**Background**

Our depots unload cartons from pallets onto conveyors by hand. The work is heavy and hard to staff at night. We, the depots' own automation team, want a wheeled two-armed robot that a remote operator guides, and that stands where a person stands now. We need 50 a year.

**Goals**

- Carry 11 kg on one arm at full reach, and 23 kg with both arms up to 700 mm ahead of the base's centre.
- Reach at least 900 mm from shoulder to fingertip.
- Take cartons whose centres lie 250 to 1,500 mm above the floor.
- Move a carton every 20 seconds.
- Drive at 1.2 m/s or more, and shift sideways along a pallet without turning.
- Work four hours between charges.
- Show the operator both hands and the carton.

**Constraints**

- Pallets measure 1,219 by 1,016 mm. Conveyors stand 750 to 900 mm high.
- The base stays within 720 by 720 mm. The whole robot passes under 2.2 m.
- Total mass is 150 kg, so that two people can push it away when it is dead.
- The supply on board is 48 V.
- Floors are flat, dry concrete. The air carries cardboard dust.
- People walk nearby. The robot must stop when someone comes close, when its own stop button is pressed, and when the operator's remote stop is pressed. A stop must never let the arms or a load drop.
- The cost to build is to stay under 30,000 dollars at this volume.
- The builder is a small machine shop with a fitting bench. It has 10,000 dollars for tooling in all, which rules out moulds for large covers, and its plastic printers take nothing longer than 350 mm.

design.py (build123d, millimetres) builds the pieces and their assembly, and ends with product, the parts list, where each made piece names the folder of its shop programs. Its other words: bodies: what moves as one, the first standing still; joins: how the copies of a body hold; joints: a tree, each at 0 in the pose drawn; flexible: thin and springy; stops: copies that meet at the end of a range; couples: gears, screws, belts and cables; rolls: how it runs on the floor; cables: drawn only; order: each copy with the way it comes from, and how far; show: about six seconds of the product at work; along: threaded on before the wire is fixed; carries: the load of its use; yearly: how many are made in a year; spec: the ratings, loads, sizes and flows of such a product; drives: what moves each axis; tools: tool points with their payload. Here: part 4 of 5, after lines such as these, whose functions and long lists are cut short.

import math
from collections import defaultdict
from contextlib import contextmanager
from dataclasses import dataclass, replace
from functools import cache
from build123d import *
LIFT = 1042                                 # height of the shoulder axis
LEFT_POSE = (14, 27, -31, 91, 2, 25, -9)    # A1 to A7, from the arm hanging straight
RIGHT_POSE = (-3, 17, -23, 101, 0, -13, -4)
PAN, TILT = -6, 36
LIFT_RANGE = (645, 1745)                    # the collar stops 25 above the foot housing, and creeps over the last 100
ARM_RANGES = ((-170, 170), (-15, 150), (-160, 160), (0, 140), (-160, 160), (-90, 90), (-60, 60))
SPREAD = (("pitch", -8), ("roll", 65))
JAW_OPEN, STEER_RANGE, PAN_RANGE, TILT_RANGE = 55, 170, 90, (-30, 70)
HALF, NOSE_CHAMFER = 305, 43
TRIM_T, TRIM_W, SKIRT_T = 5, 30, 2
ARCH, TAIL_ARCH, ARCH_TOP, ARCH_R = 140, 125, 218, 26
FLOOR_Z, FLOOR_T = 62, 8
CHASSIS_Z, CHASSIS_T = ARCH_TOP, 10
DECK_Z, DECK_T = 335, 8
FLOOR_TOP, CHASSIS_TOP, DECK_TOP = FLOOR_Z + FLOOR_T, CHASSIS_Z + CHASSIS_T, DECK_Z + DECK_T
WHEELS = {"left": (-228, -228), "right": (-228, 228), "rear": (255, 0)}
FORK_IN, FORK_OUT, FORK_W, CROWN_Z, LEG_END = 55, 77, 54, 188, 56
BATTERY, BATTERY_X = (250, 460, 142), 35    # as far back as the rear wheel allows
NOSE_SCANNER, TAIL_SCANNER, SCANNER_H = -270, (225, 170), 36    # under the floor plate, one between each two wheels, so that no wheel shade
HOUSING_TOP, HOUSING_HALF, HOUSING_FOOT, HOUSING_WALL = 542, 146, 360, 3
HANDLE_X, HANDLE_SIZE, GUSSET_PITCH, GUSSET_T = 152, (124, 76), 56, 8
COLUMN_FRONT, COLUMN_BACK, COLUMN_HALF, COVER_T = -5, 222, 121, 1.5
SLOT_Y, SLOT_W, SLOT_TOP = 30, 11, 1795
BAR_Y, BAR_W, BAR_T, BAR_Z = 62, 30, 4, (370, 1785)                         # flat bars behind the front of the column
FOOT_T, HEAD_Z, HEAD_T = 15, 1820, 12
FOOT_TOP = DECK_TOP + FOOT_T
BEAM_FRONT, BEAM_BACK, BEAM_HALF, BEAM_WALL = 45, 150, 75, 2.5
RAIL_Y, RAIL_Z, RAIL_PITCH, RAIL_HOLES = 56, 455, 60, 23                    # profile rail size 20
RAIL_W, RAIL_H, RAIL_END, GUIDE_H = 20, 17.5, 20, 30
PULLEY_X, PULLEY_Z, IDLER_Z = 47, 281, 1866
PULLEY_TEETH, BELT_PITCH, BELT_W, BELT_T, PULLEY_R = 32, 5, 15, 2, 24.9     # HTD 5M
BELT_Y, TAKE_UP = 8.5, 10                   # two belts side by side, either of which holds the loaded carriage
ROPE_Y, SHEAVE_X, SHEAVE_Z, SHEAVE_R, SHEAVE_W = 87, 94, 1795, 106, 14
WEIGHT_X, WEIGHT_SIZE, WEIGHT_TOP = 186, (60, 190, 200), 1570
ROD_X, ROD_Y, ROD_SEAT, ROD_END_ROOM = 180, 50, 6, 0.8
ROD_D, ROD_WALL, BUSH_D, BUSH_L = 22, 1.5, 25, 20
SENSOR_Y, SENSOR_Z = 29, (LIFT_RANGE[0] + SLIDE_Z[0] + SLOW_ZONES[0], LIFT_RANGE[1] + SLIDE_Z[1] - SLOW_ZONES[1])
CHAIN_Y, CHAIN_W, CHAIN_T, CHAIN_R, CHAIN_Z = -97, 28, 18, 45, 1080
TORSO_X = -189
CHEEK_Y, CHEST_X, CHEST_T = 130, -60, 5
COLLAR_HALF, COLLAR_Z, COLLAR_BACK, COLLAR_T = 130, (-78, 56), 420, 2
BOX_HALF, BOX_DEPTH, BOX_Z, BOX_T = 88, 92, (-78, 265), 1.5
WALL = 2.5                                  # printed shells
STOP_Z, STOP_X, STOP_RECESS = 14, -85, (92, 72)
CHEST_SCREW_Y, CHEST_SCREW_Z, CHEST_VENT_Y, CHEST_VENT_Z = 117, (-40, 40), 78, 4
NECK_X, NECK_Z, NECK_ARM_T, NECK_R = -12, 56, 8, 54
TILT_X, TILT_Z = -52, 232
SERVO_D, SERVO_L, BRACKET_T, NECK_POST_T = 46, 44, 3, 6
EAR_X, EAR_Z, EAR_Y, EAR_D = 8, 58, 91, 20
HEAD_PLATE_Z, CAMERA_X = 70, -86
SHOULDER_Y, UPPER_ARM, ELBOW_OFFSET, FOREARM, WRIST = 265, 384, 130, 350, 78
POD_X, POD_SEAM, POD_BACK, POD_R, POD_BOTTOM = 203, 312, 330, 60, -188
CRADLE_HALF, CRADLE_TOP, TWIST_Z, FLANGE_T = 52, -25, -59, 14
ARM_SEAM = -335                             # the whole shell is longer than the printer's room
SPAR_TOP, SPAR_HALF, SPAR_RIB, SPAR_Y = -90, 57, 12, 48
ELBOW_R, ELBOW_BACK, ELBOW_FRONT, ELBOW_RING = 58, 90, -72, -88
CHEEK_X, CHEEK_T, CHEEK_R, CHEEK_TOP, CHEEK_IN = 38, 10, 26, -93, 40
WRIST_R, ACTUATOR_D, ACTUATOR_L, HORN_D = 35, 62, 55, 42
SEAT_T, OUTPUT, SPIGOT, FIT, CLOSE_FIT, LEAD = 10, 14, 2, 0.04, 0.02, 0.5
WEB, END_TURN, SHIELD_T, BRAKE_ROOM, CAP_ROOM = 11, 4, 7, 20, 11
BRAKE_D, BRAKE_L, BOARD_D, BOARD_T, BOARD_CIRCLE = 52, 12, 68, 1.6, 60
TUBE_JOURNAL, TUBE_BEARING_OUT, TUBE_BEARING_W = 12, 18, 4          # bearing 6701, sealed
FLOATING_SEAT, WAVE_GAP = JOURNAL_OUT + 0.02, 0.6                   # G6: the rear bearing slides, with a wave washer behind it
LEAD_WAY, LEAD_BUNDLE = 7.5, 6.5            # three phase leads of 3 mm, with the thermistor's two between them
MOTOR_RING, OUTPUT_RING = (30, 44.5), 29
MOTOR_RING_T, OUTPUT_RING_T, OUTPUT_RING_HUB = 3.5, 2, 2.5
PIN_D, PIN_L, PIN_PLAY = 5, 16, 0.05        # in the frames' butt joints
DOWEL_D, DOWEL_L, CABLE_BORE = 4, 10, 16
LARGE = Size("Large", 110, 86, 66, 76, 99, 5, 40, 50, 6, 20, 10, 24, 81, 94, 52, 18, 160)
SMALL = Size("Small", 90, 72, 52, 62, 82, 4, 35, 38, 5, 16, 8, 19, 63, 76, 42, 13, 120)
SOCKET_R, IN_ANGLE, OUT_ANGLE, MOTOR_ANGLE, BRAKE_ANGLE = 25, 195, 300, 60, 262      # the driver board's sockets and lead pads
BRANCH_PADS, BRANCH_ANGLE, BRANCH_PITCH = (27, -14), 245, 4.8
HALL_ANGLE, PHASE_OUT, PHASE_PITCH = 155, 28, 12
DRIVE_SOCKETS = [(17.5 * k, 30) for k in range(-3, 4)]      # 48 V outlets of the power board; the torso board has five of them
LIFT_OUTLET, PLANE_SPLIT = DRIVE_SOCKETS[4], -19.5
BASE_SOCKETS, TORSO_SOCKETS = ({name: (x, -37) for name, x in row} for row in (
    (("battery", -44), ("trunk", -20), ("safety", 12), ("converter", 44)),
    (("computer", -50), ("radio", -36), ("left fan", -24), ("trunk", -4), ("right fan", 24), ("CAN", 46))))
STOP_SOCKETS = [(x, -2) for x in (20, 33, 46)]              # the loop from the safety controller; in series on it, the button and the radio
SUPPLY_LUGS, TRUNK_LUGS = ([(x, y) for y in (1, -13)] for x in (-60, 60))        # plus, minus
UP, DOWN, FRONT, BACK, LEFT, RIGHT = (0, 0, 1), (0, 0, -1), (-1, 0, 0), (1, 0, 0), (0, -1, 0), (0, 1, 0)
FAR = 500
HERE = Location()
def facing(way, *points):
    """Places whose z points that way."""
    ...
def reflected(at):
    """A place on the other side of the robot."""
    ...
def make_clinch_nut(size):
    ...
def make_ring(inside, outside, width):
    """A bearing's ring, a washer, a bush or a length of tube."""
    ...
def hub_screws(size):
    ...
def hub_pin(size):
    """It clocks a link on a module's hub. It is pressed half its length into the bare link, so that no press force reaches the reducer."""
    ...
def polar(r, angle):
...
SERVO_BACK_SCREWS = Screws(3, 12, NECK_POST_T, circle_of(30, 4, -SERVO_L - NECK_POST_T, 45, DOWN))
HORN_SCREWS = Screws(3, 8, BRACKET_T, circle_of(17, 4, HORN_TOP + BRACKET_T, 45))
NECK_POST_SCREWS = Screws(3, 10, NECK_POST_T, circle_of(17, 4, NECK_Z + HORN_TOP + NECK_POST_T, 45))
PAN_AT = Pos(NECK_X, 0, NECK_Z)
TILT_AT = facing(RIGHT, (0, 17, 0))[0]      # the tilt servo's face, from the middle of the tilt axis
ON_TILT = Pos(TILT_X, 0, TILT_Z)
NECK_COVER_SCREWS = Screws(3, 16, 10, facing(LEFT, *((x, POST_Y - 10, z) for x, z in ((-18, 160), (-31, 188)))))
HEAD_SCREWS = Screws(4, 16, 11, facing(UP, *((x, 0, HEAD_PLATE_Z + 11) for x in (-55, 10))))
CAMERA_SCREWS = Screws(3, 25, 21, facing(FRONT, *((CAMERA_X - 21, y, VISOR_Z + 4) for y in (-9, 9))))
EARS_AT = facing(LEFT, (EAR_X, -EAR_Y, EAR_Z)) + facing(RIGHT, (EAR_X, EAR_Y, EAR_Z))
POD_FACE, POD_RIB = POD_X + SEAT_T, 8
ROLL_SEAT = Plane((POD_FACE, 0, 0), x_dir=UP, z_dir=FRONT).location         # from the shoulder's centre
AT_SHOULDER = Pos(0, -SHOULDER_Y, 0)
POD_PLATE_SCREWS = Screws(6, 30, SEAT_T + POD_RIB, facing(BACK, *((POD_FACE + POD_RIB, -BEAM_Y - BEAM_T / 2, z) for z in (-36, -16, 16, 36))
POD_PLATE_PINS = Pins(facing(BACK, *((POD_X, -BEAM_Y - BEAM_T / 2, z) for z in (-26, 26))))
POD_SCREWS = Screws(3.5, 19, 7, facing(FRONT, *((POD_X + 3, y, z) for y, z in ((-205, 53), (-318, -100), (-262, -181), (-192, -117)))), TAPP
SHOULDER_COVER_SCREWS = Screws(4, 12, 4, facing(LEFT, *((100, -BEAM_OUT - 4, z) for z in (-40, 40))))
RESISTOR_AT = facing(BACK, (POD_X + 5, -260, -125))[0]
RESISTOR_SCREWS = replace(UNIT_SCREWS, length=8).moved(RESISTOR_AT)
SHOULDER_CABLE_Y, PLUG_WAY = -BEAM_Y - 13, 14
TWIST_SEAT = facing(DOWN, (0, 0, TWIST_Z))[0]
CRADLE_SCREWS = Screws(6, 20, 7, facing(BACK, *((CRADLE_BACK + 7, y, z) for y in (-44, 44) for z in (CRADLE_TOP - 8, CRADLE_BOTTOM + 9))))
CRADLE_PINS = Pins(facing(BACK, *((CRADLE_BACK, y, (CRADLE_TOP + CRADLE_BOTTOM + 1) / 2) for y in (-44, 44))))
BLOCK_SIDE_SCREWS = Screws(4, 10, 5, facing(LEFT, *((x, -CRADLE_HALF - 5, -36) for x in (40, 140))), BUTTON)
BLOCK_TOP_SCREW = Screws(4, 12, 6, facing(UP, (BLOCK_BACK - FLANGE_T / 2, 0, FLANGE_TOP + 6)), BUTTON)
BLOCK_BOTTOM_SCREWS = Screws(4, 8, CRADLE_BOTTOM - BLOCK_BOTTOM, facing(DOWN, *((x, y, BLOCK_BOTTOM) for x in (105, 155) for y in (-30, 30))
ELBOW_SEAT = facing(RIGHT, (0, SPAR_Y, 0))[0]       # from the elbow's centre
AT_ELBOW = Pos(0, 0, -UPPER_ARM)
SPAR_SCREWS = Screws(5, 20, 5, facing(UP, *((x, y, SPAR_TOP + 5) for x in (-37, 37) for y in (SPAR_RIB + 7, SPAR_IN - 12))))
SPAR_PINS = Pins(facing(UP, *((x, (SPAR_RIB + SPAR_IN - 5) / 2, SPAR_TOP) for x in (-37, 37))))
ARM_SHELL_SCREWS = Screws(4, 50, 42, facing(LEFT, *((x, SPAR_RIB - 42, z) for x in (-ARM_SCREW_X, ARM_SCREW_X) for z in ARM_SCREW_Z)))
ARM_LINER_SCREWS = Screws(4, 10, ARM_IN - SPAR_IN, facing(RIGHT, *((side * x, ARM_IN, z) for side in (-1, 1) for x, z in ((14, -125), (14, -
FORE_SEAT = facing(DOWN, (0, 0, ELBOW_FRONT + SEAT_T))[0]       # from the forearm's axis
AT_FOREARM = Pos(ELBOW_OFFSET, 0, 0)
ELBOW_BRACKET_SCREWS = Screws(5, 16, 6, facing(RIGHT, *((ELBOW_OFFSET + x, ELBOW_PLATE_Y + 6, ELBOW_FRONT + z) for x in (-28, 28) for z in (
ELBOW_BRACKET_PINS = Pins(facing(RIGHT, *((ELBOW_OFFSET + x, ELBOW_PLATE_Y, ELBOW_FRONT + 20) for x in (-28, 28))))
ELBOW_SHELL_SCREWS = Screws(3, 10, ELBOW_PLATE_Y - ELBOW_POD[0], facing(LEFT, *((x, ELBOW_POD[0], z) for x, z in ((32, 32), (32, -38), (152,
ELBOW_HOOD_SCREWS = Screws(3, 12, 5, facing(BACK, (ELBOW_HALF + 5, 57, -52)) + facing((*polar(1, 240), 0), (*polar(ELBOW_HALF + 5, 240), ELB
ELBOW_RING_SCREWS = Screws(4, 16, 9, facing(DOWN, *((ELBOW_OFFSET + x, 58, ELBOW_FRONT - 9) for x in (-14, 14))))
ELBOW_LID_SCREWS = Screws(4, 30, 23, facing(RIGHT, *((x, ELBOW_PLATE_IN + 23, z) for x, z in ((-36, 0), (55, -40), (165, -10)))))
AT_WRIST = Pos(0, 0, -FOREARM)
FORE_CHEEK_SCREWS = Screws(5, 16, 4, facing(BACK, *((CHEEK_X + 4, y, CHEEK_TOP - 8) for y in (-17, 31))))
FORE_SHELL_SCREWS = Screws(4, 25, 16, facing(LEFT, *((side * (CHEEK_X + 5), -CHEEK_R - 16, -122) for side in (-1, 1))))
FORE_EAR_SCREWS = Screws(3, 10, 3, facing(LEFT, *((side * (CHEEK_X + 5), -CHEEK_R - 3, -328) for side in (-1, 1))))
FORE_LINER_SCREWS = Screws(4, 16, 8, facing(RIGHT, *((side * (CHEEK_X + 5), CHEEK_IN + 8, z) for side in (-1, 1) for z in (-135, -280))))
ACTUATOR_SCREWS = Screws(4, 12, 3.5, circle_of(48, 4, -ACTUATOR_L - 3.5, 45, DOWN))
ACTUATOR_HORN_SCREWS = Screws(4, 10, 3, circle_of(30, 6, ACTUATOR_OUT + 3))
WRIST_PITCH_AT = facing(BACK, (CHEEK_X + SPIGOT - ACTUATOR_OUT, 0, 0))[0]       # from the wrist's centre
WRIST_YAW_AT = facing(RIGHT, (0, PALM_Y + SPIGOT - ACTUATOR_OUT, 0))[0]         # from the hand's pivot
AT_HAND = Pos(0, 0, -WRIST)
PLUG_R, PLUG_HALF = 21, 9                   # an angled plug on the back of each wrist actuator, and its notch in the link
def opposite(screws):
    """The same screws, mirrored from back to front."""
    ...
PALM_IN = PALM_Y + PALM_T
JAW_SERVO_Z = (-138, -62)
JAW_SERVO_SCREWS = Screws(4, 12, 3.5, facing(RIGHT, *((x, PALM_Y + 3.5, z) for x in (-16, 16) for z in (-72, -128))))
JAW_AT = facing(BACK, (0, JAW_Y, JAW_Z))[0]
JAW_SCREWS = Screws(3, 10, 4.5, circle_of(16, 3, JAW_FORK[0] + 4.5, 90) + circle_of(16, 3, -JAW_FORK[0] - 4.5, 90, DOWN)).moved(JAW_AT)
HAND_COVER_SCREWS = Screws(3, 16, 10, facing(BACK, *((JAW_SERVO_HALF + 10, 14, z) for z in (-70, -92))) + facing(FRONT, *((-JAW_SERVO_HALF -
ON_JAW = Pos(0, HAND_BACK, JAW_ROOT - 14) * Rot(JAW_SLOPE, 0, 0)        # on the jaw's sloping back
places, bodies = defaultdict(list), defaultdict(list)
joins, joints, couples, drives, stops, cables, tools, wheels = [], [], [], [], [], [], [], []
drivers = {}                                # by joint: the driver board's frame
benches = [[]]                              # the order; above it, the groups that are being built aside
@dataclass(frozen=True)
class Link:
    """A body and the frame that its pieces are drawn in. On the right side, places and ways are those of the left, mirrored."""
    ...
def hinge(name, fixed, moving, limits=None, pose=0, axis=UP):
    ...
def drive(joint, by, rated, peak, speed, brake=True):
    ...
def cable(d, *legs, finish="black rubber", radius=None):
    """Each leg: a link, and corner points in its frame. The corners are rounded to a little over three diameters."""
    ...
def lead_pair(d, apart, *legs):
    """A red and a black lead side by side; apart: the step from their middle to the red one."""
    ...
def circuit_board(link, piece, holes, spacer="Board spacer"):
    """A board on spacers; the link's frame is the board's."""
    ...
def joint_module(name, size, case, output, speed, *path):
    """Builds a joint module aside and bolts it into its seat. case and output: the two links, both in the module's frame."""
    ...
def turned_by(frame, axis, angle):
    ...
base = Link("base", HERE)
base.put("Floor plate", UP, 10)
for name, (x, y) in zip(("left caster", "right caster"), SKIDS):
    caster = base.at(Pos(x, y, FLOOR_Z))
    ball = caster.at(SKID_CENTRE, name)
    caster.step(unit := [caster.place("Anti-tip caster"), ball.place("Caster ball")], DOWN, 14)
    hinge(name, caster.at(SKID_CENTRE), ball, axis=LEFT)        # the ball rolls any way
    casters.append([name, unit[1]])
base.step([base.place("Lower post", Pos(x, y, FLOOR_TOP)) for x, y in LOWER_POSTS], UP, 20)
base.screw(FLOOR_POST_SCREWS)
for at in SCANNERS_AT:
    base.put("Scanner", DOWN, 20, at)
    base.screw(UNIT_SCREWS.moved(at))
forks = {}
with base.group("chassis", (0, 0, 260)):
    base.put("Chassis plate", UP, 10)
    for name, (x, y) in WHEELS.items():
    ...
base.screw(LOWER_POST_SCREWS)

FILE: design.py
base.put("Deck plate", UP, 30)
base.screw(DECK_SCREWS)

# ---------------------------------------------------------------- column and lift
carriage = Link("carriage", Pos(0, 0, LIFT))
weight = Link("counterweight", Pos(0, 0, WEIGHT_TOP + LIFT_RANGE[0] - LIFT))
idler = base.at(IDLER_AT, "lift idler")
buffers = []

with base.group("column", (0, 0, 230)):
    base.put("Column foot", UP, 10)
    beam = base.put("Column beam", UP, 20)
    base.put("Grommet", LEFT, 8, facing(LEFT, (RISER_X, -BEAM_HALF, TRUNK_Z))[0], on=beam, by="press")
    base.screw(BEAM_FOOT_SCREWS)
    base.put_each("Limit switch", SENSORS_AT, 12)
    for side in (-1, 1):
        base.put("Lift rail", FRONT, 70, Pos(0, side * RAIL_Y))
        base.screw(RAIL_SCREWS.moved(Pos(0, side * RAIL_Y)))
    base.step([base.place("Buffer post", Pos(x, y, FOOT_TOP)) for x, y in BUFFER_SPOTS], UP, 20)
    base.screw(BUFFER_POST_SCREWS)
    buffers += base.put_each("Buffer", facing(UP, *((x, y, FOOT_TOP + BUFFER_POST) for x, y in BUFFER_SPOTS)), 12)
    for at in BLOCK_SPOTS:
        carriage.put("Guide block", UP, 1000, at)
    base.step([base.place("Guide rod", Pos(ROD_X, side * ROD_Y, FOOT_TOP - ROD_SEAT)) for side in (-1, 1)], UP, 20)
    with weight.group("weight", (0, 0, 800)):
        block = weight.put("Counterweight", UP, 10)
        for side in (-1, 1):
            for way, z in ((UP, WEIGHT_SIZE[2] / 2 - BUSH_L), (DOWN, -WEIGHT_SIZE[2] / 2)):
                weight.put("Counterweight bush", way, 25, Pos(ROD_X, side * ROD_Y, z), on=block, by="press")
        weight.put_each("Rope terminal", ROPE_ENDS, 14)
    with base.group("column top", (0, 0, 70)):
        base.put("Column head", UP, 10)
        with base.group("idler", (0, 0, 30)):
            base.put("Idler fork", UP, 10)
            idler_parts = [base.place("Idler axle", IDLER_AT), idler.place("Idler pulley")]
            base.step(idler_parts, DOWN, 80)
            base.screw(TENSION_SCREWS)
        base.screw(IDLER_FOOT_SCREWS)
        buffers += base.put_each("Buffer", facing(DOWN, *((x, y, HEAD_Z) for x, y in BUFFER_SPOTS)), 12)
    base.screw(BEAM_HEAD_SCREWS)
for pair in (COLUMN_BOLTS.spots[:2], COLUMN_BOLTS.spots[2:]):
    base.screw(replace(COLUMN_BOLTS, spots=pair))
base.screw(FOOT_BOLTS)
with carriage.group("slide", (-60, 0, 0)):
    slide = carriage.put("Slide plate", UP, 10)
    for z in CLAMP_Z:
        clamp = carriage.put("Belt clamp", BACK, 20, Pos(0, 0, z))
        carriage.screw(CLAMP_SCREWS.moved(Pos(0, 0, z)))
    carriage.put("Chain driver", LEFT, 20)
    carriage.screw(CHAIN_END_SCREWS)
for at in BLOCK_SPOTS:
    carriage.screw(BLOCK_SCREWS.moved(at))
belts = [base.place("Lift belt", Pos(0, side * BELT_Y)) for side in (-1, 1)]
benches[-1].extend({"put": [belt], "in_place": "threaded"} for belt in belts)
base.put("Chain anchor", LEFT, 30)
base.screw(CHAIN_SCREWS)
base.put("Sheave shaft", LEFT, 200)
sheaves = []
for name, way in (("left sheave", LEFT), ("right sheave", RIGHT)):
    hub = base.at(facing(way, (SHEAVE_X, way[1] * (ROPE_Y - SHEAVE_W / 2), SHEAVE_Z))[0])
    wheel = hub.at(HERE, name)
    hub.put("Sheave spacer", UP, 25, Pos(0, 0, -5))
    with hub.group(name, (0, 0, 30)):
        sheaves.append(wheel.put("Sheave", UP, 10))
        rings = hub.place("Sheave bearing inner ring"), wheel.place("Sheave bearing outer ring")
        hub.step(rings, DOWN, 20)
        joins.append([rings[1], sheaves[-1], "press"])
    hub.put("Sheave washer", UP, 10, Pos(0, 0, 12))
    hub.put("Sheave keeper", UP, 10, Pos(0, 0, SHEAVE_W + 1))
    hinge(name, hub, wheel, axis=(0, 0, way[1]))
base.screw(SHEAVE_SCREWS)
joints.append({"name": "lift", "type": "slide", "on": "base", "moves": "carriage", "at": [BEAM_FRONT - RAIL_H, 0, LIFT], "axis": UP, "range": [limit - LIFT for limit in LIFT_RANGE],
               "after": {f"{side} shoulder {axis}": angle - pose[k] for side, pose in (("left", LEFT_POSE), ("right", RIGHT_POSE)) for k, (axis, angle) in enumerate(SPREAD)}})
joints.append({"name": "counterweight", "type": "slide", "on": "base", "moves": "counterweight", "at": weight.point(ROD_X, ROD_Y), "axis": UP, "range": sorted(LIFT - limit for limit in LIFT_RANGE)})
hinge("lift pulley", base.at(Pos(PULLEY_X, 0, PULLEY_Z)), output, axis=RIGHT)
hinge("lift idler", base.at(Pos(PULLEY_X, 0, IDLER_Z)), idler, axis=RIGHT)
couples.append({"follows": "counterweight", "drive": "lift", "ratio": -1, "cable": True})
couples.append({"follows": "lift pulley", "drive": "lift", "ratio": 360 / (PULLEY_TEETH * BELT_PITCH), "belt": belts[0], "between": [drive_pulley, clamp]})
couples.append({"follows": "lift idler", "drive": "lift pulley", "belt": belts[1], "between": [idler_parts[1], drive_pulley]})
stops += [{"joint": "lift", "at": limit - LIFT, "between": [slide, buffer]} for limit, buffer in zip(LIFT_RANGE, buffers[::2])]
drive("lift", lift_motor, 880, 1300, 600)       # the peak is limited to what twelve teeth of both belts bear

# ---------------------------------------------------------------- covers of column and base
SIDES = (("Left", LEFT), ("Right", RIGHT))
for side, way in SIDES:
    half = Link("base", HERE, side)
    half.put(side + " column cover", LEFT, 150)
    bar = half.place("Cover bar", Pos(0, -BAR_Y) * (HERE if side == "Left" else BAR_OVER))
    benches[-1].append({"put": [bar], "path": [half.way((0, BAR_Y, 0)), [-30, 0, 0]]})
    half.screw(BAR_SCREWS)
base.put("Column cap", UP, 130)
with base.group("strip", (-40, 0, 0)):
    strip = base.put("Column strip", UP, 10)
    base.put("Strip bar", BACK, 10, on=strip)
for screws in (COVER_FOOT_SCREWS, COVER_HEAD_SCREWS, BROW_SCREWS):
    base.screw(screws)
for side, way in SIDES:
    base.put("Sheave guard", FRONT, 20, Pos(0, way[1] * ROPE_Y), on=strip)
for at in CLEATS_AT:
    base.put("Housing cleat", UP, 20, at)
    base.screw(CLEAT_SCREWS.moved(at))
for (side, way), units in zip(SIDES, ((("Main switch", ON_FACET), ("Release button", RELEASE_AT)), (("Charging socket", ON_FACET),))):
    half, turn = Link("base", HERE, side), HERE if side == "Left" else RIGHT_HANDLE
    base.step([base.place("Handle gusset", turn * Pos(dx, 0)) for dx in (0, GUSSET_PITCH)], UP, 20)
    base.screw(GUSSET_SCREWS.moved(turn))
    slope = base.at(turn * ON_SLOPE)
    with half.group(side.lower() + " housing", (0, 0, 210), (0, -150, 0)):
        half.put(side + " foot housing", UP, 10)
        for unit, at in units:
            half.at(at).put(unit, UP, 30)
            half.at(at * Pos(0, 0, -HOUSING_WALL)).put("Panel nut", DOWN, 26)
        slope.step([slope.place("Handle"), slope.place("Handle grip")], UP, 20)
        slope.screw(HANDLE_BOLT)
        slope.at(HANDLE_BOLT.nuts(0)[0][1]).put("Nut M4", UP, 8)
    half.screw(HOUSING_SCREWS)
    slope.screw(HANDLE_SCREWS)
base.put("Battery", LEFT, 560)              # it slides in and out at the side, behind a skirt
base.screw(BATTERY_SCREWS)
OVERTURNED = Pos(0, 0, 2 * SILL_SCREW_Z) * Rot(180, 0, 0)
base.put("Front skirt", FRONT, 30)
base.put("Tail skirt", BACK, 60)
for (side, way), corner in zip(SIDES, (HERE, QUARTER_TURN)):
    outward = (0.3, way[1], 0)
    base.put(side + " side skirt", outward, 200)
    base.at(corner).put("Corner skirt", (-1, -1, 0), 150)
for (side, way), corner in zip(SIDES, (HERE, QUARTER_TURN)):
    outward = (0.3, way[1], 0)
    base.at(corner).put("Wheel arch", (-1, -1, 0), 150)
    base.put("Sill", way, 30, Pos(0, (way[1] + 1) * (HALF - TRIM_T / 2)))
    base.put("Corner sill", outward, 200, HERE if side == "Left" else OVERTURNED)
    base.put(side + " corner rim", (-1, way[1], 0), 150)
    base.put(side + " side rim", outward, 200)
base.put("Sill", FRONT, 30, QUARTER_TURN)
base.put("Front rim", FRONT, 40)
base.put("Tail arch", BACK, 80)
base.put("Tail rim", BACK, 60)
for screws in (SILL_SCREWS, ARCH_SCREWS, RIM_SCREWS):
    base.screw(screws)

# ---------------------------------------------------------------- torso
torso = carriage.at(Pos(TORSO_X, 0))
for (side, _), at in zip(SIDES, WEB_SPOTS):
    with carriage.group(side.lower() + " web", (-30, 0, 0)):
        carriage.pin(WEB_PINS.moved(at), carriage.put("Carriage web", UP, 10, at))
        if side == "Left":
            carriage.put("Cable guard", LEFT, 10, at)
            carriage.screw(GUARD_SCREWS.moved(at))
with torso.group("torso frame", (-60, 0, 0)):
    torso.put("Back plate", UP, 10)
    for (side, _), at in zip(SIDES, (HERE, Rot(180, 0, 0))):
        with torso.group(side.lower() + " cheek", (-20, 0, 0)):
            torso.pin(CHEEK_PINS.moved(at), torso.put("Torso cheek", UP, 10, at))
    torso.screw(twice(CHEEK_SCREWS))
    torso.put_each("Rope anchor", facing(BACK, *((BACK_FACE, side * ROPE_Y, ANCHOR_Z) for side in (-1, 1))), 20)
    torso.screw(ANCHOR_SCREWS)
carriage.screw(WEB_SCREWS)
torso_board = circuit_board(torso.at(TORSO_BOARD_AT), "Torso board", POWER_BOARD_HOLES)
with torso.group("computer box", (300, 0, 0)):
    tray = torso.put_clinched("Computer tray", (0, 0, 10), twice(LID_SCREWS).nuts(BOX_T) + COMPUTER_SCREWS.nuts(BOX_T))
    collar = torso.put_clinched("Collar back", (-20, 0, 0), [nut for screws in (BOX_SCREWS, RADIO_SCREWS, twice(COLLAR_BACK_SCREWS)) for nut in screws.nuts(COLLAR_T)])
    for side, way in SIDES:
        half = replace(torso, side=side)
        panel = torso.put("Collar side", way, 20, Pos(0, (way[1] + 1) * (COLLAR_HALF - COLLAR_T / 2)))
        half.screw(COLLAR_BACK_SCREWS)
        for at in CLIPS_AT:
            half.at(at).put("Cable clip", UP, 6, on=collar if at is CLIPS_AT[-1] else panel)
        torso.put("Grommet", BACK, 8, facing(BACK, (BOX_FRONT, way[1] * BOX_CABLE_Y, BOX_CABLE_Z))[0], on=tray, by="press")
    torso.screw(BOX_SCREWS)
    torso.put("Computer", BACK, 100)
    torso.screw(COMPUTER_SCREWS)
    torso.put("Radio", BACK, 100, RADIO_AT)
    torso.screw(RADIO_SCREWS)
    torso.put("Computer lid", BACK, 100)
    torso.screw(twice(LID_SCREWS))
torso.screw(twice(COLLAR_SCREWS))


@dataclass(frozen=True)
class Arm:
    name: str
    torso: Link
    shoulder: Link
    block: Link
    upper: Link
    elbow: Link
    fore: Link
    wrist: Link
    hand: Link
    jaw: Link


def arm_links(side, pose):
    """The links of an arm, and its joints. Shoulder and elbow links are handed; the others are the same on both sides."""
    name, left = side.lower(), side == "Left"
    steps = ((HERE, RIGHT), (AT_SHOULDER, FRONT), (HERE, UP), (AT_ELBOW, RIGHT), (AT_FOREARM, UP), (AT_WRIST, BACK), (AT_HAND, RIGHT))
    parts = ("shoulder", "shoulder block", "upper arm", "elbow link", "forearm", "wrist link", "hand")
    axes = ("shoulder pitch", "shoulder roll", "arm twist", "elbow", "forearm twist", "wrist pitch", "wrist yaw")
    frame, links = torso.frame, [Link(torso.body, torso.frame, side)]
    for (offset, axis), angle, limits, part, joint in zip(steps, pose, ARM_RANGES, parts, axes):
        frame = turned_by(frame * offset, axis, angle)
        placed = frame if left else reflected(frame)
        if part in ("shoulder", "elbow link"):
            links.append(Link(f"{name} {part}", placed, side))
        else:
            links.append(Link(f"{name} {part}", placed if left or part == "shoulder block" else placed * HALF_TURN))
        turning = Link(links[-2].body, placed, side)
        hinge(f"{name} {joint}", turning, links[-1], limits, angle, axis if left else tuple(-v for v in axis))
    return Arm(name, *links, links[-1].at(HERE, name + " jaw"))


ARMS = arm_links("Left", LEFT_POSE), arm_links("Right", RIGHT_POSE)
for arm in ARMS:
    joint_module(arm.name + " shoulder pitch", LARGE, arm.torso.at(PITCH_SEAT), arm.shoulder.at(PITCH_SEAT), 120, (0, 0, -20), (-150, 0, 0))
neck = torso.at(Pos(NECK_X, 0) * Rot(0, 0, PAN), "neck")
head = neck.at(ON_TILT * Rot(0, -TILT, 0), "head")
with torso.group("neck bearer", (0, 0, 80)):
    torso.put("Neck arm", UP, 10)
    pan_servo = [torso.place("Neck servo", PAN_AT), neck.place("Neck servo horn", Pos(0, 0, NECK_Z))]
    torso.step(pan_servo, DOWN, 20)
    torso.screw(SERVO_SCREWS.moved(PAN_AT))
torso.screw(NECK_ARM_SCREWS)
with torso.group("chest frame", (-40, 0, 0)):
    torso.put("Chest plate", UP, 10)
    for at in FANS_AT:
        torso.put("Fan", FRONT, 20, at)
        torso.screw(FAN_SCREWS.moved(at))
torso.screw(twice(CHEST_PLATE_SCREWS))
with torso.group("hood", (0, 0, 100)):
    hood = torso.put("Torso hood", UP, 10)
    for at in ANTENNAS_AT:
        torso.put("Antenna", BACK, 5, at, on=hood)
torso.put("Torso tray", DOWN, 110)
torso.screw(twice(TORSO_SCREWS))

# ---------------------------------------------------------------- neck and head
neck.put("Neck post", UP, 20)
neck.screw(NECK_POST_SCREWS)
benches[-1].append({"put": [neck.place("Neck cover")], "path": [neck.way((-18, 0, 42)), neck.way((-55, 0, 126))]})
neck.screw(NECK_COVER_SCREWS)
tilt_servo = [neck.place("Neck servo", ON_TILT * TILT_AT), head.place("Neck servo horn", TILT_AT)]
neck.step(tilt_servo, RIGHT, 60)
neck.screw(SERVO_BACK_SCREWS.moved(ON_TILT * TILT_AT))
head.put_clinched("Head bracket", (0, 20, 0), HEAD_SCREWS.nuts(BRACKET_T))
head.screw(HORN_SCREWS.moved(TILT_AT))
shell = head.put("Head shell", UP, 110)
head.screw(HEAD_SCREWS)
head.put("Stereo camera", FRONT, 50)
head.screw(CAMERA_SCREWS)
head.put("Visor", FRONT, 10, on=shell)
for at in EARS_AT:
    head.at(at).put("Side camera", UP, 20, on=shell)
hinge("neck pan", torso.at(PAN_AT), neck, (-PAN_RANGE, PAN_RANGE), PAN)
hinge("neck tilt", neck.at(ON_TILT), head, TILT_RANGE, TILT, LEFT)
drive("neck pan", pan_servo, 3, 8, 180, False)
drive("neck tilt", tilt_servo, 3, 8, 180, False)
with torso.group("chest", (-130, 0, 0)):
    torso.put("Chest shell", UP, 10)
    torso.at(STOP_AT).put("Stop button", UP, 45)
    torso.at(STOP_AT * Pos(0, 0, -WALL)).put("Stop button nut", DOWN, 40)
torso.screw(CHEST_SCREWS)

# ---------------------------------------------------------------- arms, from the shoulder outward
for arm in ARMS:
    name, side = arm.name, arm.name.title()
    shoulder, block, upper, elbow, fore, wrist, hand = arm.shoulder, arm.block, arm.upper, arm.elbow, arm.fore, arm.wrist, arm.hand
    over, about = (HERE, HERE) if side == "Left" else (Rot(180, 0, 0), HALF_TURN)
    with shoulder.group(name + " shoulder link", (0, -30, 0)):
        shoulder_beam = shoulder.put("Shoulder beam", UP, 10, over)
        shoulder.pin(hub_pin(LARGE).moved(PITCH_SEAT), shoulder_beam)
        shoulder.pin(POD_PLATE_PINS, shoulder_beam)
        shoulder.put(side + " pod plate", BACK, 20)
        shoulder.screw(POD_PLATE_SCREWS)
        joint_module(name + " shoulder roll", LARGE, shoulder.at(AT_SHOULDER * ROLL_SEAT), block.at(ROLL_SEAT), 120)
        shoulder.put("Brake resistor", BACK, 30, RESISTOR_AT)
        shoulder.screw(RESISTOR_SCREWS)
        shoulder.put(side + " pod cover", BACK, 130)
        shoulder.screw(POD_SCREWS)
    shoulder.screw(hub_screws(LARGE).moved(PITCH_SEAT))
    benches[-1].append({"put": [shoulder.place("Shoulder cover", over)], "path": [shoulder.way((0, -34, 0)), shoulder.way((0, 0, 150))]})
    shoulder.screw(SHOULDER_COVER_SCREWS)

    with block.group(name + " block frame", (-30, 0, 0)):
        block.pin(CRADLE_PINS, block.put("Shoulder cradle", UP, 10))
        with block.group(name + " shoulder flange", (20, 0, 0)):
            block.pin(hub_pin(LARGE).moved(ROLL_SEAT), block.put("Shoulder flange", UP, 10))
        block.screw(CRADLE_SCREWS)
    block.screw(hub_screws(LARGE).moved(ROLL_SEAT))
    joint_module(name + " arm twist", SMALL, block.at(TWIST_SEAT), upper.at(TWIST_SEAT), 150)
    block.put("Shoulder tray", DOWN, 30)
    block.screw(BLOCK_BOTTOM_SCREWS)
    block.put(side + " shoulder shell", FRONT, 270)
    replace(block, side=side).screw(BLOCK_SIDE_SCREWS)
    block.screw(BLOCK_TOP_SCREW)

    with upper.group(name + " arm frame", (0, 0, -30)):
        upper.pin(SPAR_PINS, upper.put("Arm spar", UP, 10))
        with upper.group(name + " arm flange", (0, 0, 20)):
            upper.pin(hub_pin(SMALL).moved(TWIST_SEAT), upper.put("Arm flange", UP, 10))
        upper.screw(SPAR_SCREWS)
        upper.put("Arm liner", RIGHT, 25)
        upper.screw(replace(ARM_LINER_SCREWS, spots=tuple(at for at in ARM_LINER_SCREWS.spots if at.position.Z > ARM_SEAM)))
    upper.screw(hub_screws(SMALL).moved(TWIST_SEAT), 10)        # straight up the empty spar
    joint_module(name + " elbow", SMALL, upper.at(AT_ELBOW * ELBOW_SEAT), elbow.at(ELBOW_SEAT), 150)
    upper.put("Arm end liner", RIGHT, 25)
    upper.screw(replace(ARM_LINER_SCREWS, spots=tuple(at for at in ARM_LINER_SCREWS.spots if at.position.Z < ARM_SEAM)))
    for piece in ("Arm shell", "Arm end shell"):
        upper.put(piece, LEFT, 110)
    upper.screw(ARM_SHELL_SCREWS)

    with elbow.group(name + " elbow frame", (0, 12, 0), (80, 0, 0)):
        elbow.pin(hub_pin(SMALL).moved(ELBOW_SEAT), elbow.put(side + " elbow plate", UP, 10))
        elbow.put(side + " elbow shell", LEFT, 40)
        elbow.screw(ELBOW_SHELL_SCREWS)
        with elbow.group(name + " elbow bracket", (0, -20, 0)):
            elbow.pin(ELBOW_BRACKET_PINS, elbow.put("Elbow bracket", UP, 10, AT_FOREARM * about))
        elbow.screw(ELBOW_BRACKET_SCREWS)
        joint_module(name + " forearm twist", SMALL, elbow.at(AT_FOREARM * FORE_SEAT), fore.at(FORE_SEAT), 200)
        elbow.put("Elbow ring", DOWN, 20, AT_FOREARM * about)
        elbow.screw(ELBOW_RING_SCREWS)
    elbow.screw(hub_screws(SMALL).moved(ELBOW_SEAT))
    elbow.put(side + " elbow lid", RIGHT, 35)
    elbow.screw(ELBOW_LID_SCREWS)
    elbow.put(side + " elbow hood", LEFT, 130)
    elbow.screw(ELBOW_HOOD_SCREWS.moved(AT_FOREARM))

    with fore.group(name + " forearm flange", (0, 0, -20)):
        fore.pin(hub_pin(SMALL).moved(FORE_SEAT), fore.put("Forearm flange", UP, 10))
    fore.screw(hub_screws(SMALL).moved(FORE_SEAT), 25)
    with fore.group(name + " wrist", (0, 0, -30)):
        wrist.put("Wrist link", UP, 10)
        for joint, at, moving in (("pitch", WRIST_PITCH_AT, fore.at(AT_WRIST * WRIST_PITCH_AT)), ("yaw", AT_HAND * WRIST_YAW_AT, hand.at(WRIST_YAW_AT))):
            actuator = [wrist.place("Wrist actuator", at), moving.place("Wrist actuator output")]
            moving.step(actuator, UP, 70)
            wrist.screw(ACTUATOR_SCREWS.moved(at))
            drive(f"{name} wrist {joint}", actuator[::-1] if joint == "pitch" else actuator, 25, 37, 200)
        pivot = facing(FRONT, (-CHEEK_X, 0, 0))[0]
        rings = wrist.place("Wrist bearing inner ring", pivot), fore.place("Wrist bearing outer ring", AT_WRIST * pivot)
        wrist.step(rings, FRONT, 10)
        joins.append([rings[0], f"Wrist link-{len(places['Wrist link'])}", "press"])
        fore.put("Drive cheek", BACK, 20)
        fore.screw(ACTUATOR_HORN_SCREWS.moved(AT_WRIST * WRIST_PITCH_AT))
        joins.append([rings[1], fore.put("Pivot cheek", FRONT, 20), "press"])
    past_wrist = (0, 0, -450)
    for screws in (FORE_CHEEK_SCREWS, opposite(FORE_CHEEK_SCREWS)):
        fore.screw(screws, CHEEK_T, past_wrist)
    benches[-1].append({"put": [fore.place("Forearm liner")], "path": [fore.way((0, 50, 0)), fore.way(past_wrist)]})
    fore.screw(FORE_LINER_SCREWS, 8, past_wrist)
    fore.put("Forearm shell", LEFT, 100)
    fore.screw(FORE_SHELL_SCREWS)
    fore.screw(FORE_EAR_SCREWS)

    with hand.group(name + " gripper", (0, 5, 0), (0, 0, -60)):
        palm = hand.put("Palm", UP, 10)
        jaw_servo = [hand.place("Jaw servo"), arm.jaw.place("Jaw servo horn")]
        hand.step(jaw_servo, LEFT, 20)
        hand.screw(JAW_SERVO_SCREWS)
        hand.put("Palm pad", RIGHT, 10, on=palm)
        with hand.group(name + " finger", (0, 0, -60)):
            jaw = arm.jaw.put("Jaw", UP, 10)
            arm.jaw.put("Jaw pad", RIGHT, 10, on=jaw)
            arm.jaw.at(ON_JAW).put("Jaw plate", LEFT, 10, on=jaw)
        arm.jaw.screw(JAW_SCREWS)
        cover = hand.put("Hand cover", LEFT, 80)
        hand.screw(HAND_COVER_SCREWS)
    hand.screw(ACTUATOR_HORN_SCREWS.moved(WRIST_YAW_AT))
    hand.put("Hand plate", LEFT, 10, on=cover)
    hinge(name + " jaw", hand.at(JAW_AT), arm.jaw, (0, JAW_OPEN), axis=DOWN)
    drive(name + " jaw", jaw_servo, 10, 16, 60, False)
    # Stretched out, the rated load takes about the lasting torque of A1 to A4 and two thirds of their peak. The palms squeeze with 150 N through the heels
    # of their pads, 60 from the pivot (21 N m at A6, 73 at A3), which holds a carton of 14 kg with half as much again in hand; heavier ones are carried from below.
    # The base has a load chart, which the controller keeps to. One hand carries the rated load stretched out ahead (safety against tipping 2.5). Both together carry
    # 23 kg as far as 780 from the base's centre (2.3), and 10 kg stretched out (1.9), where 23 kg would leave only 1.2.
    # The safety controller watches the chart by the load sensor: with under 320 N on the rear wheel the base only creeps at 0.1 m/s, and under 200 N the arms stop.
    # Sideways the ball casters run on the floor, 183 outside the wheels' line and firm up to 600 N, so a hand carries the rated load stretched out there too.
    # Within the chart and with the lift at the top it bears 0.9 m/s2 any way; the wheels ramp at 0.7, and their brakes alone give 0.75.
    tools.append({"on": palm, "at": hand.point(0, PALM_IN, -100), "payload_kg": 11})


# A module's harness is two tails of loose cores, soldered to its driver and threaded down its shaft on the bench. They end outside it in a JST GH and two single-pole
# plugs of 30 A, 8 square, which pass the links' bores one after the other and dovetail into a keyed pair. Single cores end in lugs, motor and brake leads on solder pads.
# Plugs, lugs and cable ties are left out
def socket(board, at, height):
    """From an upright socket of a board to a corner above it."""
    return board, (*at, BOARD_T), (*at, height)


def lug(board, at, height):
    """The same from a ring lug on a screw terminal."""
    return board, (*at, BOARD_T + 8.5), (*at, height)


def backward(link, *spots):
    return link, *spots[::-1]


def into(joint):
    """Over the rim of a joint's cap, into its driver's inlet."""
    return drivers[joint], (*polar(36, 30), BOARD_T + 13.8), (*polar(SOCKET_R, IN_ANGLE), BOARD_T + 4)


def out_of(joint):
    """From a driver's outlet down the hollow shaft, in which the cable twists."""
    return drivers[joint], (*polar(SOCKET_R, OUT_ANGLE), BOARD_T + 4), (*polar(-2, OUT_ANGLE), BOARD_T + 9.5), (*polar(-2, OUT_ANGLE), -30)


RED, ORANGE, GREY = "red rubber", "orange rubber", "grey rubber"
HARNESS, TRUNK, FEEDER = 5, 5, 7            # 48 V pair 2.5 mm2 (ETFE, 2.4 across) laced with 24 V, the safe rail and CAN; single cores 6 and 16 mm2
BATTERY_TOP = FLOOR_TOP + BATTERY[2]

# ---------------------------------------------------------------- base
cable(FEEDER, (base, (100, -210, BATTERY_TOP), (100, -210, 246), (38, -210, 246)), finish=RED)
cable(FEEDER, (base, (10, -195, 244), (10, -136, 244)), finish=RED)
cable(FEEDER, lug(base_board, SUPPLY_LUGS[0], 39), (base, (-60, -110, 275), (-16, -110, 275)), finish=RED)
cable(FEEDER, lug(base_board, SUPPLY_LUGS[1], 66), (base, (100, -150, 302), (100, -150, BATTERY_TOP)))
cable(3, (base, (-18, -210, 244), (-50, -210, 244), (-50, -190, 290), (-225, -20, 290), (-225, -20, 258)), finish=RED)
cable(3, lug(base_board, SUPPLY_LUGS[1], 45), (base, (-210, -10, 281), (-210, -10, 258)))
cable(HARNESS, socket(base_board, BASE_SOCKETS["converter"], 45), (base, (-225, 20, 281), (-225, 20, 258)))
cable(3, (base, (10, -225, 242), (10, -240, 242)), finish=RED)
cable(3, (base, (-18, -255, 240), (-42, -255, 240), (-42, -110, 240), (-16, -110, 240)), finish=RED)


def from_safety(dx, dy, height):
    """Up from a terminal on top of the safety controller."""
    return base, (SAFETY_X + dx, SAFETY_Y + dy, CHASSIS_TOP + SAFETY_SIZE[2]), (SAFETY_X + dx, SAFETY_Y + dy, height)


cable(6, from_safety(-15, -42, 296), (base, (-50, 55, 296)), backward(*socket(base_board, BASE_SOCKETS["safety"], 60)), finish=GREY)   # 24 V in, CAN through, the three safe rails out
cable(4, from_safety(-15, -30, 308), (base, (-50, -75, 308), (10, -110, 308), (10, -110, 286)), finish=GREY)                           # the contactor's coil and mirror contacts
cable(2.5, from_safety(-15, -18, 316), (base, (-50, -200, 316), (10, -255, 316), (10, -255, 253)), finish=GREY)                        # the precharge relay's coil
cable(2.5, from_safety(0, -18, 312), (base, (SAFETY_X, -80, 312), (170, -80, 312), (270, -55, 312), (270, -55, 450)), (base.at(RELEASE_AT), (0, 0, -26)), finish=GREY)
cable(2.5, from_safety(15, -18, 320), (base, (-20, -175, 320), (85, -175, 320), (85, -175, 400)), (base.at(ON_FACET), (0, 0, -50), (0, 0, -26)), finish=GREY)      # reset
cable(4, from_safety(-15, 30, 300), (base, (-180, 55, 300), (-180, 55, FLOOR_Z - 6), (-215, 0, FLOOR_Z - 6), (NOSE_SCANNER + 25, 0, FLOOR_Z - 6)), finish=GREY)
for side, dy, height, way in ((-1, -6, 304, [(SAFETY_X, -TAIL_SCANNER[1], 304)]), (1, 10, 328, [])):
    y = side * TAIL_SCANNER[1]
    cable(4, from_safety(0, dy, height), (base, *way, (SCANNER_WAY_X, y, height), (SCANNER_WAY_X, y, FLOOR_Z - 6), (TAIL_SCANNER[0] - 25.4, y, FLOOR_Z - 6)), finish=GREY)
cable(3, from_safety(8, -30, 290), (base, (SAFETY_X + 8, -68, 290)), (base.at(LOAD_SENSOR_AT), (0, 0, 290 - CHASSIS_TOP), (0, 0, LOAD_SENSOR_H)), finish=GREY)
cable(4, from_safety(-3, 46, 320), (base.at(RESERVE_AT), (0, 0, 320 - CHASSIS_TOP), (0, 0, RESERVE_H)), finish=GREY)       # the reserve's supply, charge and wake cores
cable(4, socket(base_board, BASE_SOCKETS["battery"], 58), (base, (-30, -75, 294), (85, -100, 294), (85, -100, BATTERY_TOP)), finish=GREY)
for side, d in (("Left", 3), ("Right", 5)):
    half = Link("base", HERE, side)
    cable(d, (half.at(ON_FACET), (0, 0, -26), (0, 0, -50)), (half, (98, -175, 400), (98, -175, BATTERY_TOP)))
for dx, z, y in ((8, SENSOR_Z[0], -44), (14, SENSOR_Z[1], -48)):
    cable(3, from_safety(dx, -42, 298), (base, (SAFETY_X + dx, y, 298), (101, y, 298), (101, y, 420), (101, SENSOR_Y, z - 50), (80, SENSOR_Y, z), (BEAM_FRONT + 10, SENSOR_Y, z)), finish=GREY)
cable(HARNESS, socket(base_board, LIFT_OUTLET, 45), (base, (-40, 200, PULLEY_Z), (PULLEY_X - 40, 200, PULLEY_Z)))
for name, steer, wheel, way in (("left", 0, 1, []), ("right", 6, 5, []), ("rear", 2, 3, [(-40, -80, 322), (170, -80, 322)])):
    cable(HARNESS, socket(base_board, DRIVE_SOCKETS[steer], 88), (base, *way), into(name + " steer"))
    cable(HARNESS, socket(base_board, DRIVE_SOCKETS[wheel], 72), (base, *[(x - 30, y - 12, z - 14) for x, y, z in way]), into(name + " wheel"))
    x, y = WHEELS[name]
    driver, phases = drivers[name + " wheel"], PHASE_PADS[1]
    to_hub = (driver, (*phases, 94)), (base, (x, y, 330), (x, y, 290)), (forks[name], (0, 0, CHASSIS_Z), (0, 0, CROWN_Z + 4), (0, -46, CROWN_Z + 4), (0, -46, AXLE_Z + 11))
    cable(HARNESS, (driver, (*phases, BOARD_T)), *to_hub, finish=ORANGE)        # the Hall and brake cores join it in one sheath
    cable(2, (driver, (*polar(28, HALL_ANGLE), -1.5), (*polar(42, HALL_ANGLE), -1.5), (*polar(42, HALL_ANGLE), 30), (*phases, 55)), *to_hub, finish=GREY)
    lead_pair(1, polar(-1.8, BRAKE_ANGLE + 90), socket(driver, polar(BRAKE_D / 2 - 2, BRAKE_ANGLE), 25), (driver, (*phases, 55)), *to_hub)

# ---------------------------------------------------------------- up the column, through the cable chain to the torso
CHAIN_L = 760
CHAIN_LOW = (CHAIN_Z + LIFT + CHAIN_END_Z + math.pi * CHAIN_R - CHAIN_L) / 2 - CHAIN_R


def chain_run(y):
    return (base, (RISER_X, y, CHAIN_Z), (RISER_X, y, CHAIN_LOW)), (carriage, (CHAIN_END_X, y, CHAIN_LOW - LIFT), (CHAIN_END_X, y, CHAIN_END_Z))


cable(CHAIN_T, *chain_run(CHAIN_Y), finish="black plastic", radius=CHAIN_R)      # the chain's links as one strand
trunk = ((-7, TRUNK, RED, lug(base_board, TRUNK_LUGS[0], 66), lug(torso_board, SUPPLY_LUGS[0], 47)),
         (-2, TRUNK, "black rubber", lug(base_board, TRUNK_LUGS[1], 66), lug(torso_board, SUPPLY_LUGS[1], 47)),
         (3, HARNESS, GREY, socket(base_board, BASE_SOCKETS["trunk"], 66), socket(torso_board, TORSO_SOCKETS["trunk"], 47)),      # eight cores of 0.5 mm2
         (7.5, 3.5, "yellow rubber", from_safety(-5, -42, 302), socket(torso_board, STOP_SOCKETS[0], 47)))         # the two stop loops, out and back
for (apart, d, finish, start, end), z in zip(trunk, CABLE_HEIGHTS):
    y, riser, top = CHAIN_Y + apart, RISER_X + apart, TRUNK_Z - apart
    cable(d, start, (base, (-40, -58, 302), (riser, -58, 302), (riser, -58, 420), (riser, -40, 520), (riser, -40, top), (RISER_X, y, top)), *chain_run(y),
          (carriage, (21, y, z), (21, -SLOT_Y, z), (-90, -SLOT_Y, z)), backward(*end), finish=finish)
for side in (-1, 1):
    y, near, far, top = side * ROPE_Y, SHEAVE_X - SHEAVE_R, SHEAVE_X + SHEAVE_R, SHEAVE_Z + SHEAVE_R
    cable(3, (carriage, (near, y, ANCHOR_Z + 8)), (base, (near, y, top), (far, y, top)), (weight, (far, y, WEIGHT_SIZE[2] / 2 + 30)), finish="steel", radius=SHEAVE_R)

# ---------------------------------------------------------------- torso and head
def round_column(side, z, end):
    """A flat cable from the torso through the back plate and the collar's clips to a socket under the computer."""
    y, behind = side * (COLLAR_HALF - COLLAR_T - 1.9), COLLAR_BACK - COLLAR_T - 1.9
    return (torso, (124, side * 112, z), (BACK_FACE + 2, side * 114, z), (BACK_FACE + 18, y, z), (behind, y, z),
            (behind, side * (BOX_CABLE_Y + 2), z), (450, side * end, z), (450, side * end, 82))


for side, computer, fan, radio, finish in ((-1, "computer", "left fan", TORSO_SOCKETS["radio"], GREY), (1, "CAN", "right fan", STOP_SOCKETS[2], "yellow rubber")):
    cable(2, socket(torso_board, TORSO_SOCKETS[computer], 22), round_column(side, BOX_CABLE_Z - 5, 54), finish=GREY)
    lead_pair(1.2, (0, 0.7, 0.7), socket(torso_board, TORSO_SOCKETS[fan], 50), (torso, (60, side * 10, -25), (-50, side * 10, -25), (-70, side * 36, -8), (-70, side * (CHEST_VENT_Y - 20), -8)))
    cable(2, socket(torso_board, radio, 26), round_column(side, BOX_CABLE_Z, 40)[:-2], (torso, (436, side * 60, BOX_CABLE_Z), (436, side * 29, BOX_CABLE_Z)), finish=finish)      # the radio's supply; its stop contacts
    z, feed = BOX_CABLE_Z + 8, (side * (ANTENNA_Y - 4), ANTENNA_Z - 4)
    cable(1.8, (torso, (ANTENNA_X + ANTENNA[2], *feed), (ANTENNA_X + 12, *feed), (75, side * 108, 50)), round_column(side, z, 40)[:-2], (torso, (441, side * 62, z), (441, side * 29, z)))
cable(3, (torso, (435, 0, 82), (435, 0, 12)), finish=GREY)
for y in (-2, 2):                           # a twin lead for each of the stop button's contacts
    cable(2.5, socket(torso_board, (STOP_SOCKETS[1][0] + y, STOP_SOCKETS[1][1]), 62), (torso, (50, y, -34), (-54, y, -34), (-54, y, STOP_Z - 10)), finish="yellow rubber")
cable(3, socket(torso_board, DRIVE_SOCKETS[3], 40), (torso, (55, 0, 22), (NECK_X + SERVO_D / 2, 0, 22)))       # the neck's harness has cores of 0.25 mm2
cable(3, (torso, (NECK_X + SERVO_D / 2, 0, 40), (27, 0, 40), (27, 0, 75)), (neck, (34, 0, 100), (15, 0, 150), (TILT_X + 10, 0, 190), (TILT_X + 10, 0, TILT_Z - 20.7)))
# USB from the computer to the head: the left camera, and the stereo camera, which passes it on to the right one
for y, way in ((-7, [(20, -30, 50), (EAR_X, -50, EAR_Z), (EAR_X, 12 - EAR_Y, EAR_Z)]), (7, [(25, 40, 43), (CAMERA_X, 40, 43)])):
    cable(2, backward(*round_column(y // 7, BOX_CABLE_Z + 5, 45)), (torso, (107, (y + y // 7 * 112) / 2, 12)))        # flat as far as a coupler in the torso
    cable(4, (torso, (107, (y + y // 7 * 112) / 2, 12), (90, y, 29), (38, y, 29), (38, y, 75)), (neck, (42, y, 100), (38, y, 140), (82, y, 205), (52, y, 268)), (head, (42, y, -8), (38, y, 30), *way))
cable(2.5, (head, (EAR_X, EAR_Y - 12, EAR_Z), (EAR_X, 58, EAR_Z), (-50, 52, 50), (CAMERA_X, 52, 50)))

# ---------------------------------------------------------------- arms: from driver to driver through the hollow shafts
for arm, k, onward in zip(ARMS, (1, 5), (0, 6)):
    name, shoulder, elbow, fore = arm.name, arm.shoulder, arm.elbow, arm.fore
    cable(HARNESS, socket(torso_board, DRIVE_SOCKETS[k], 60), into(name + " shoulder pitch"))
    cable(HARNESS, socket(torso_board, DRIVE_SOCKETS[onward], 56), (arm.torso, (55, -19, -8), (0, -19, 0), (0, -70, 0)), (shoulder, (0, -CHEEK_Y, 0), (0, SHOULDER_CABLE_Y - 2, 0), (POD_FACE + 20, SHOULDER_CABLE_Y, 0), (319, -182, 25)), into(name + " shoulder roll"))
    lead_pair(1.6, (0, 0.9, 0), (shoulder, (POD_X + 23, -260, -125), (321, -260, -125)), (drivers[name + " shoulder roll"], (22, -11, 17), (*BRANCH_PADS, BOARD_T)))
    cable(HARNESS, out_of(name + " shoulder roll"), (arm.block, (POD_FACE, 0, 0), (150, 0, 0), (75, 0, 38)), into(name + " arm twist"))
    cable(HARNESS, out_of(name + " arm twist"), (arm.upper, (0, 0, TWIST_Z), (0, 0, -130), (22, -48, -300)), into(name + " elbow"))
    cable(HARNESS, out_of(name + " elbow"), (elbow, (0, SPAR_Y, 0), (0, 90, 0), (85, 90, 48), (166, 62, 42)), into(name + " forearm twist"))
    to_wrist = (fore, (0, 0, ELBOW_FRONT), (0, 0, -140), (-52, 0, -235), (-52, 0, -FOREARM)), (arm.wrist, (-34, 0, 0), (WRIST_R - ACTUATOR_L, 0, 4.5))
    driver, _, *down_shaft = out_of(name + " forearm twist")
    cable(4, out_of(name + " forearm twist"), *to_wrist)
    lead_pair(1.6, (0, 0.9, 0), socket(driver, BRANCH_PADS, BOARD_T + 7), (driver, *down_shaft), *to_wrist)       # 0.75 mm2, from the driver's fused branch
    cable(4, (arm.wrist, (WRIST_R - ACTUATOR_L - 2, 0, 4 - PLUG_R), (-30, 0, -39), (-24, -27, -39), (0, -31.5, -39), (0, -30.1, PLUG_R - WRIST)))
    cable(2.8, (arm.wrist, (0, -20, -WRIST - 3.2), (0, 0, -WRIST)), (arm.hand, (0, PALM_IN - 2, 0), (0, PALM_IN - 2, -38), (0, 22, -52), (0, 22, JAW_SERVO_Z[1])))

REDUCER = {size: f"ultra-flat strain wave reducer size {number}, {size.ratio}:1, with crossed roller output bearing on a {size.race} circle and lip seal" for size, number in ((LARGE, 32), (SMALL, 25))}
MOTOR = {LARGE: "frameless servo motor 94 x 18, 48 V 500 W, 1.5 N m", SMALL: "frameless servo motor 76 x 13, 48 V 300 W, 0.9 N m"}
BRAKE = "spring-applied brake 52 x 12, 1.6 N m, 24 V 5 W"
TUBE_BEARING = "sealed ball bearing 6701-2RS, 12 x 18 x 4"
HUB_MOTOR = "geared hub motor 170 mm with tyre, 48 V 250 W, 15 N m, Hall sensors and 24 V parking brake of 4 N m"
CASTER = "spring-loaded ball caster 52 mm with M8 stud and phenolic ball, preload 600 N, 8 mm of travel"
LIFT_MOTOR = "servo gear motor 48 V 750 W, planetary gearbox 10:1 for a belt pull of 2.5 kN, with CAN driver, 24 V logic supply, safe torque off, 24 V brake and multi-turn encoder"
GUIDE = "profile rail guide size 20"
IDLER = "toothed idler HTD 5M, 32 teeth, for two belts of 15, on two ball bearings"
HANDLE = "spring-loaded chest handle 124 x 76"
NECK_SERVO = "geared servo 46 mm, 48 V 30 W, 3 N m, with encoder, CAN driver and terminator switch, 24 V logic supply and safe torque off"
WRIST_ACTUATOR = "hollow-shaft planetary servo actuator 62 x 55, 48 V 100 W, 25 N m, with brake, encoders, CAN driver, 24 V logic supply and an outlet fused at 2 A"
JAW_SERVO = "self-locking geared servo 48 V 40 W, 10 N m, with encoder, terminated CAN driver and 24 V logic supply"
ALU, SHEET, STAINLESS, RESIN, NYLON, TRIM = "aluminium 6061-T6", "aluminium 5052-H32", "stainless steel 304", "resin", "PA12", "ABS"
WHITE, PURPLE, BLACK = "#ececf0 paint", "#6a559c paint", "#1a1a1e paint"

if __name__ == "__main__":
    assembly = Compound(children=[
        *[at * make_clinch_nut(3) for at in places["Clinch nut M3"]],  # Clinch nut M3
        *[at * make_clinch_nut(4) for at in places["Clinch nut M4"]],  # Clinch nut M4
        *[at * make_nut(4, 7, 3.2) for at in places["Nut M4"]],  # Nut M4
        *[at * make_output_outer(LARGE) for at in places["Large output bearing outer ring"]],  # Large output bearing outer ring
        *[at * make_output_outer(SMALL) for at in places["Small output bearing outer ring"]],  # Small output bearing outer ring
        *[at * make_output_seal(LARGE) for at in places["Large output seal"]],  # Large output seal
        *[at * make_output_seal(SMALL) for at in places["Small output seal"]],  # Small output seal

        *[at * make_output_inner(LARGE) for at in places["Large output bearing inner ring"]],  # Large output bearing inner ring
        *[at * make_output_inner(SMALL) for at in places["Small output bearing inner ring"]],  # Small output bearing inner ring
        *[at * make_dowel_pin(DOWEL_D, DOWEL_L) for at in places["Dowel pin"]],  # Dowel pin
        *[at * make_dowel_pin(PIN_D, PIN_L) for at in places["Frame pin"]],  # Frame pin
        *[at * make_flexspline(LARGE) for at in places["Large flexspline"]],  # Large flexspline
        *[at * make_flexspline(SMALL) for at in places["Small flexspline"]],  # Small flexspline
        *[at * make_circular_spline(LARGE) for at in places["Large circular spline"]],  # Large circular spline
        *[at * make_circular_spline(SMALL) for at in places["Small circular spline"]],  # Small circular spline
        *[at * make_wave_generator(LARGE) for at in places["Large wave generator"]],  # Large wave generator
        *[at * make_wave_generator(SMALL) for at in places["Small wave generator"]],  # Small wave generator
        *[at * make_joint_housing(LARGE) for at in places["Large joint housing"]],  # Large joint housing
        *[at * make_joint_housing(SMALL) for at in places["Small joint housing"]],  # Small joint housing
        *[at * make_stator(LARGE) for at in places["Large stator"]],  # Large stator
        *[at * make_stator(SMALL) for at in places["Small stator"]],  # Small stator
        *[at * make_rotor(LARGE) for at in places["Large rotor"]],  # Large rotor
        *[at * make_rotor(SMALL) for at in places["Small rotor"]],  # Small rotor
        *[at * make_rotor_shaft(LARGE) for at in places["Large rotor shaft"]],  # Large rotor shaft
        *[at * make_rotor_shaft(SMALL) for at in places["Small rotor shaft"]],  # Small rotor shaft
        *[at * make_rotor_bearing_inner() for at in places["Rotor bearing inner ring"]],  # Rotor bearing inner ring
        *[at * make_rotor_bearing_outer() for at in places["Rotor bearing outer ring"]],  # Rotor bearing outer ring
        *[at * make_ring(27, 31.5, WAVE_GAP + 0.2) for at in places["Wave washer"]],  # Wave washer
        *[at * make_end_shield(LARGE) for at in places["Large end shield"]],  # Large end shield
        *[at * make_end_shield(SMALL) for at in places["Small end shield"]],  # Small end shield
        *[at * make_ring(LEAD_BUNDLE + 0.1, LEAD_WAY - FIT, SHIELD_T + SPIGOT) for at in places["Lead bush"]],  # Lead bush
        *[at * make_joint_brake() for at in places["Joint brake"]],  # Joint brake
        *[at * make_brake_disc() for at in places["Brake disc"]],  # Brake disc
        *[at * make_bearing_retainer() for at in places["Bearing retainer"]],  # Bearing retainer
        *[at * make_circlip() for at in places["Circlip"]],  # Circlip
        *[at * make_encoder_hub() for at in places["Encoder hub"]],  # Encoder hub
        *[at * make_ring(TUBE_JOURNAL, 14.2, TUBE_BEARING_W) for at in places["Tube bearing inner ring"]],  # Tube bearing inner ring
        *[at * make_ring(14.3, TUBE_BEARING_OUT, TUBE_BEARING_W) for at in places["Tube bearing outer ring"]],  # Tube bearing outer ring
        *[at * make_ring(*MOTOR_RING, MOTOR_RING_T) for at in places["Motor encoder ring"]],  # Motor encoder ring
        *[at * make_output_encoder_ring() for at in places["Output encoder ring"]],  # Output encoder ring
        *[at * make_cable_tube(LARGE) for at in places["Large cable tube"]],  # Large cable tube
        *[at * make_cable_tube(SMALL) for at in places["Small cable tube"]],  # Small cable tube
        *[at * make_driver_board() for at in places["Driver board"]],  # Driver board
        *[at * make_joint_cap(LARGE) for at in places["Large joint cap"]],  # Large joint cap
        *[at * make_joint_cap(SMALL) for at in places["Small joint cap"]],  # Small joint cap
        *[at * make_floor_plate() for at in places["Floor plate"]],  # Floor plate
        *[at * make_chassis_plate() for at in places["Chassis plate"]],  # Chassis plate
        *[at * make_deck_plate() for at in places["Deck plate"]],  # Deck plate
        *[at * make_post(CHASSIS_Z - FLOOR_TOP) for at in places["Lower post"]],  # Lower post
        *[at * make_post(DECK_Z - CHASSIS_TOP) for at in places["Upper post"]],  # Upper post
        *[at * make_post(BUFFER_POST) for at in places["Buffer post"]],  # Buffer post
        *[at * make_front_skirt() for at in places["Front skirt"]],  # Front skirt
        *[at * make_corner_skirt() for at in places["Corner skirt"]],  # Corner skirt
        *[at * make_side_skirt("Left") for at in places["Left side skirt"]],  # Left side skirt
        *[at * make_side_skirt("Right") for at in places["Right side skirt"]],  # Right side skirt
        *[at * make_tail_skirt() for at in places["Tail skirt"]],  # Tail skirt
        *[at * make_rim(-FAR, 0, -ARCH, ARCH) for at in places["Front rim"]],  # Front rim
        *[at * make_rim(-FAR, COLUMN_FRONT - 0.5, -FAR, -ARCH - 0.3, "Left") for at in places["Left corner rim"]],  # Left corner rim
        *[at * make_rim(-FAR, COLUMN_FRONT - 0.5, -FAR, -ARCH - 0.3, "Right") for at in places["Right corner rim"]],  # Right corner rim
        *[at * make_side_rim("Left") for at in places["Left side rim"]],  # Left side rim
        *[at * make_side_rim("Right") for at in places["Right side rim"]],  # Right side rim
        *[at * make_tail_rim() for at in places["Tail rim"]],  # Tail rim
        *[at * make_wheel_arch() for at in places["Wheel arch"]],  # Wheel arch
        *[at * make_tail_arch() for at in places["Tail arch"]],  # Tail arch
        *[at * make_sill() for at in places["Sill"]],  # Sill
        *[at * make_corner_sill() for at in places["Corner sill"]],  # Corner sill
        *[at * make_foot_housing("Left") for at in places["Left foot housing"]],  # Left foot housing
        *[at * make_foot_housing("Right") for at in places["Right foot housing"]],  # Right foot housing
        *[at * make_handle_gusset() for at in places["Handle gusset"]],  # Handle gusset
        *[at * make_housing_cleat() for at in places["Housing cleat"]],  # Housing cleat
        *[at * make_handle() for at in places["Handle"]],  # Handle
        *[at * make_handle_grip() for at in places["Handle grip"]],  # Handle grip
        *[at * make_panel_unit(3) for at in places["Main switch"]],  # Main switch
        *[at * make_panel_unit(5) for at in places["Charging socket"]],  # Charging socket
        *[at * make_panel_unit(2) for at in places["Release button"]],  # Release button
        *[at * make_nut(16, 19) for at in places["Panel nut"]],  # Panel nut
        *[at * make_fork_crown() for at in places["Fork crown"]],  # Fork crown
        *[at * make_fork_leg() for at in places["Fork leg"]],  # Fork leg
        *[at * make_hub_motor_stator() for at in places["Hub motor stator"]],  # Hub motor stator
        *[at * make_hub_motor_rotor() for at in places["Hub motor rotor"]],  # Hub motor rotor
        *[at * make_tyre() for at in places["Tyre"]],  # Tyre
        *[at * make_anti_tip_caster() for at in places["Anti-tip caster"]],  # Anti-tip caster
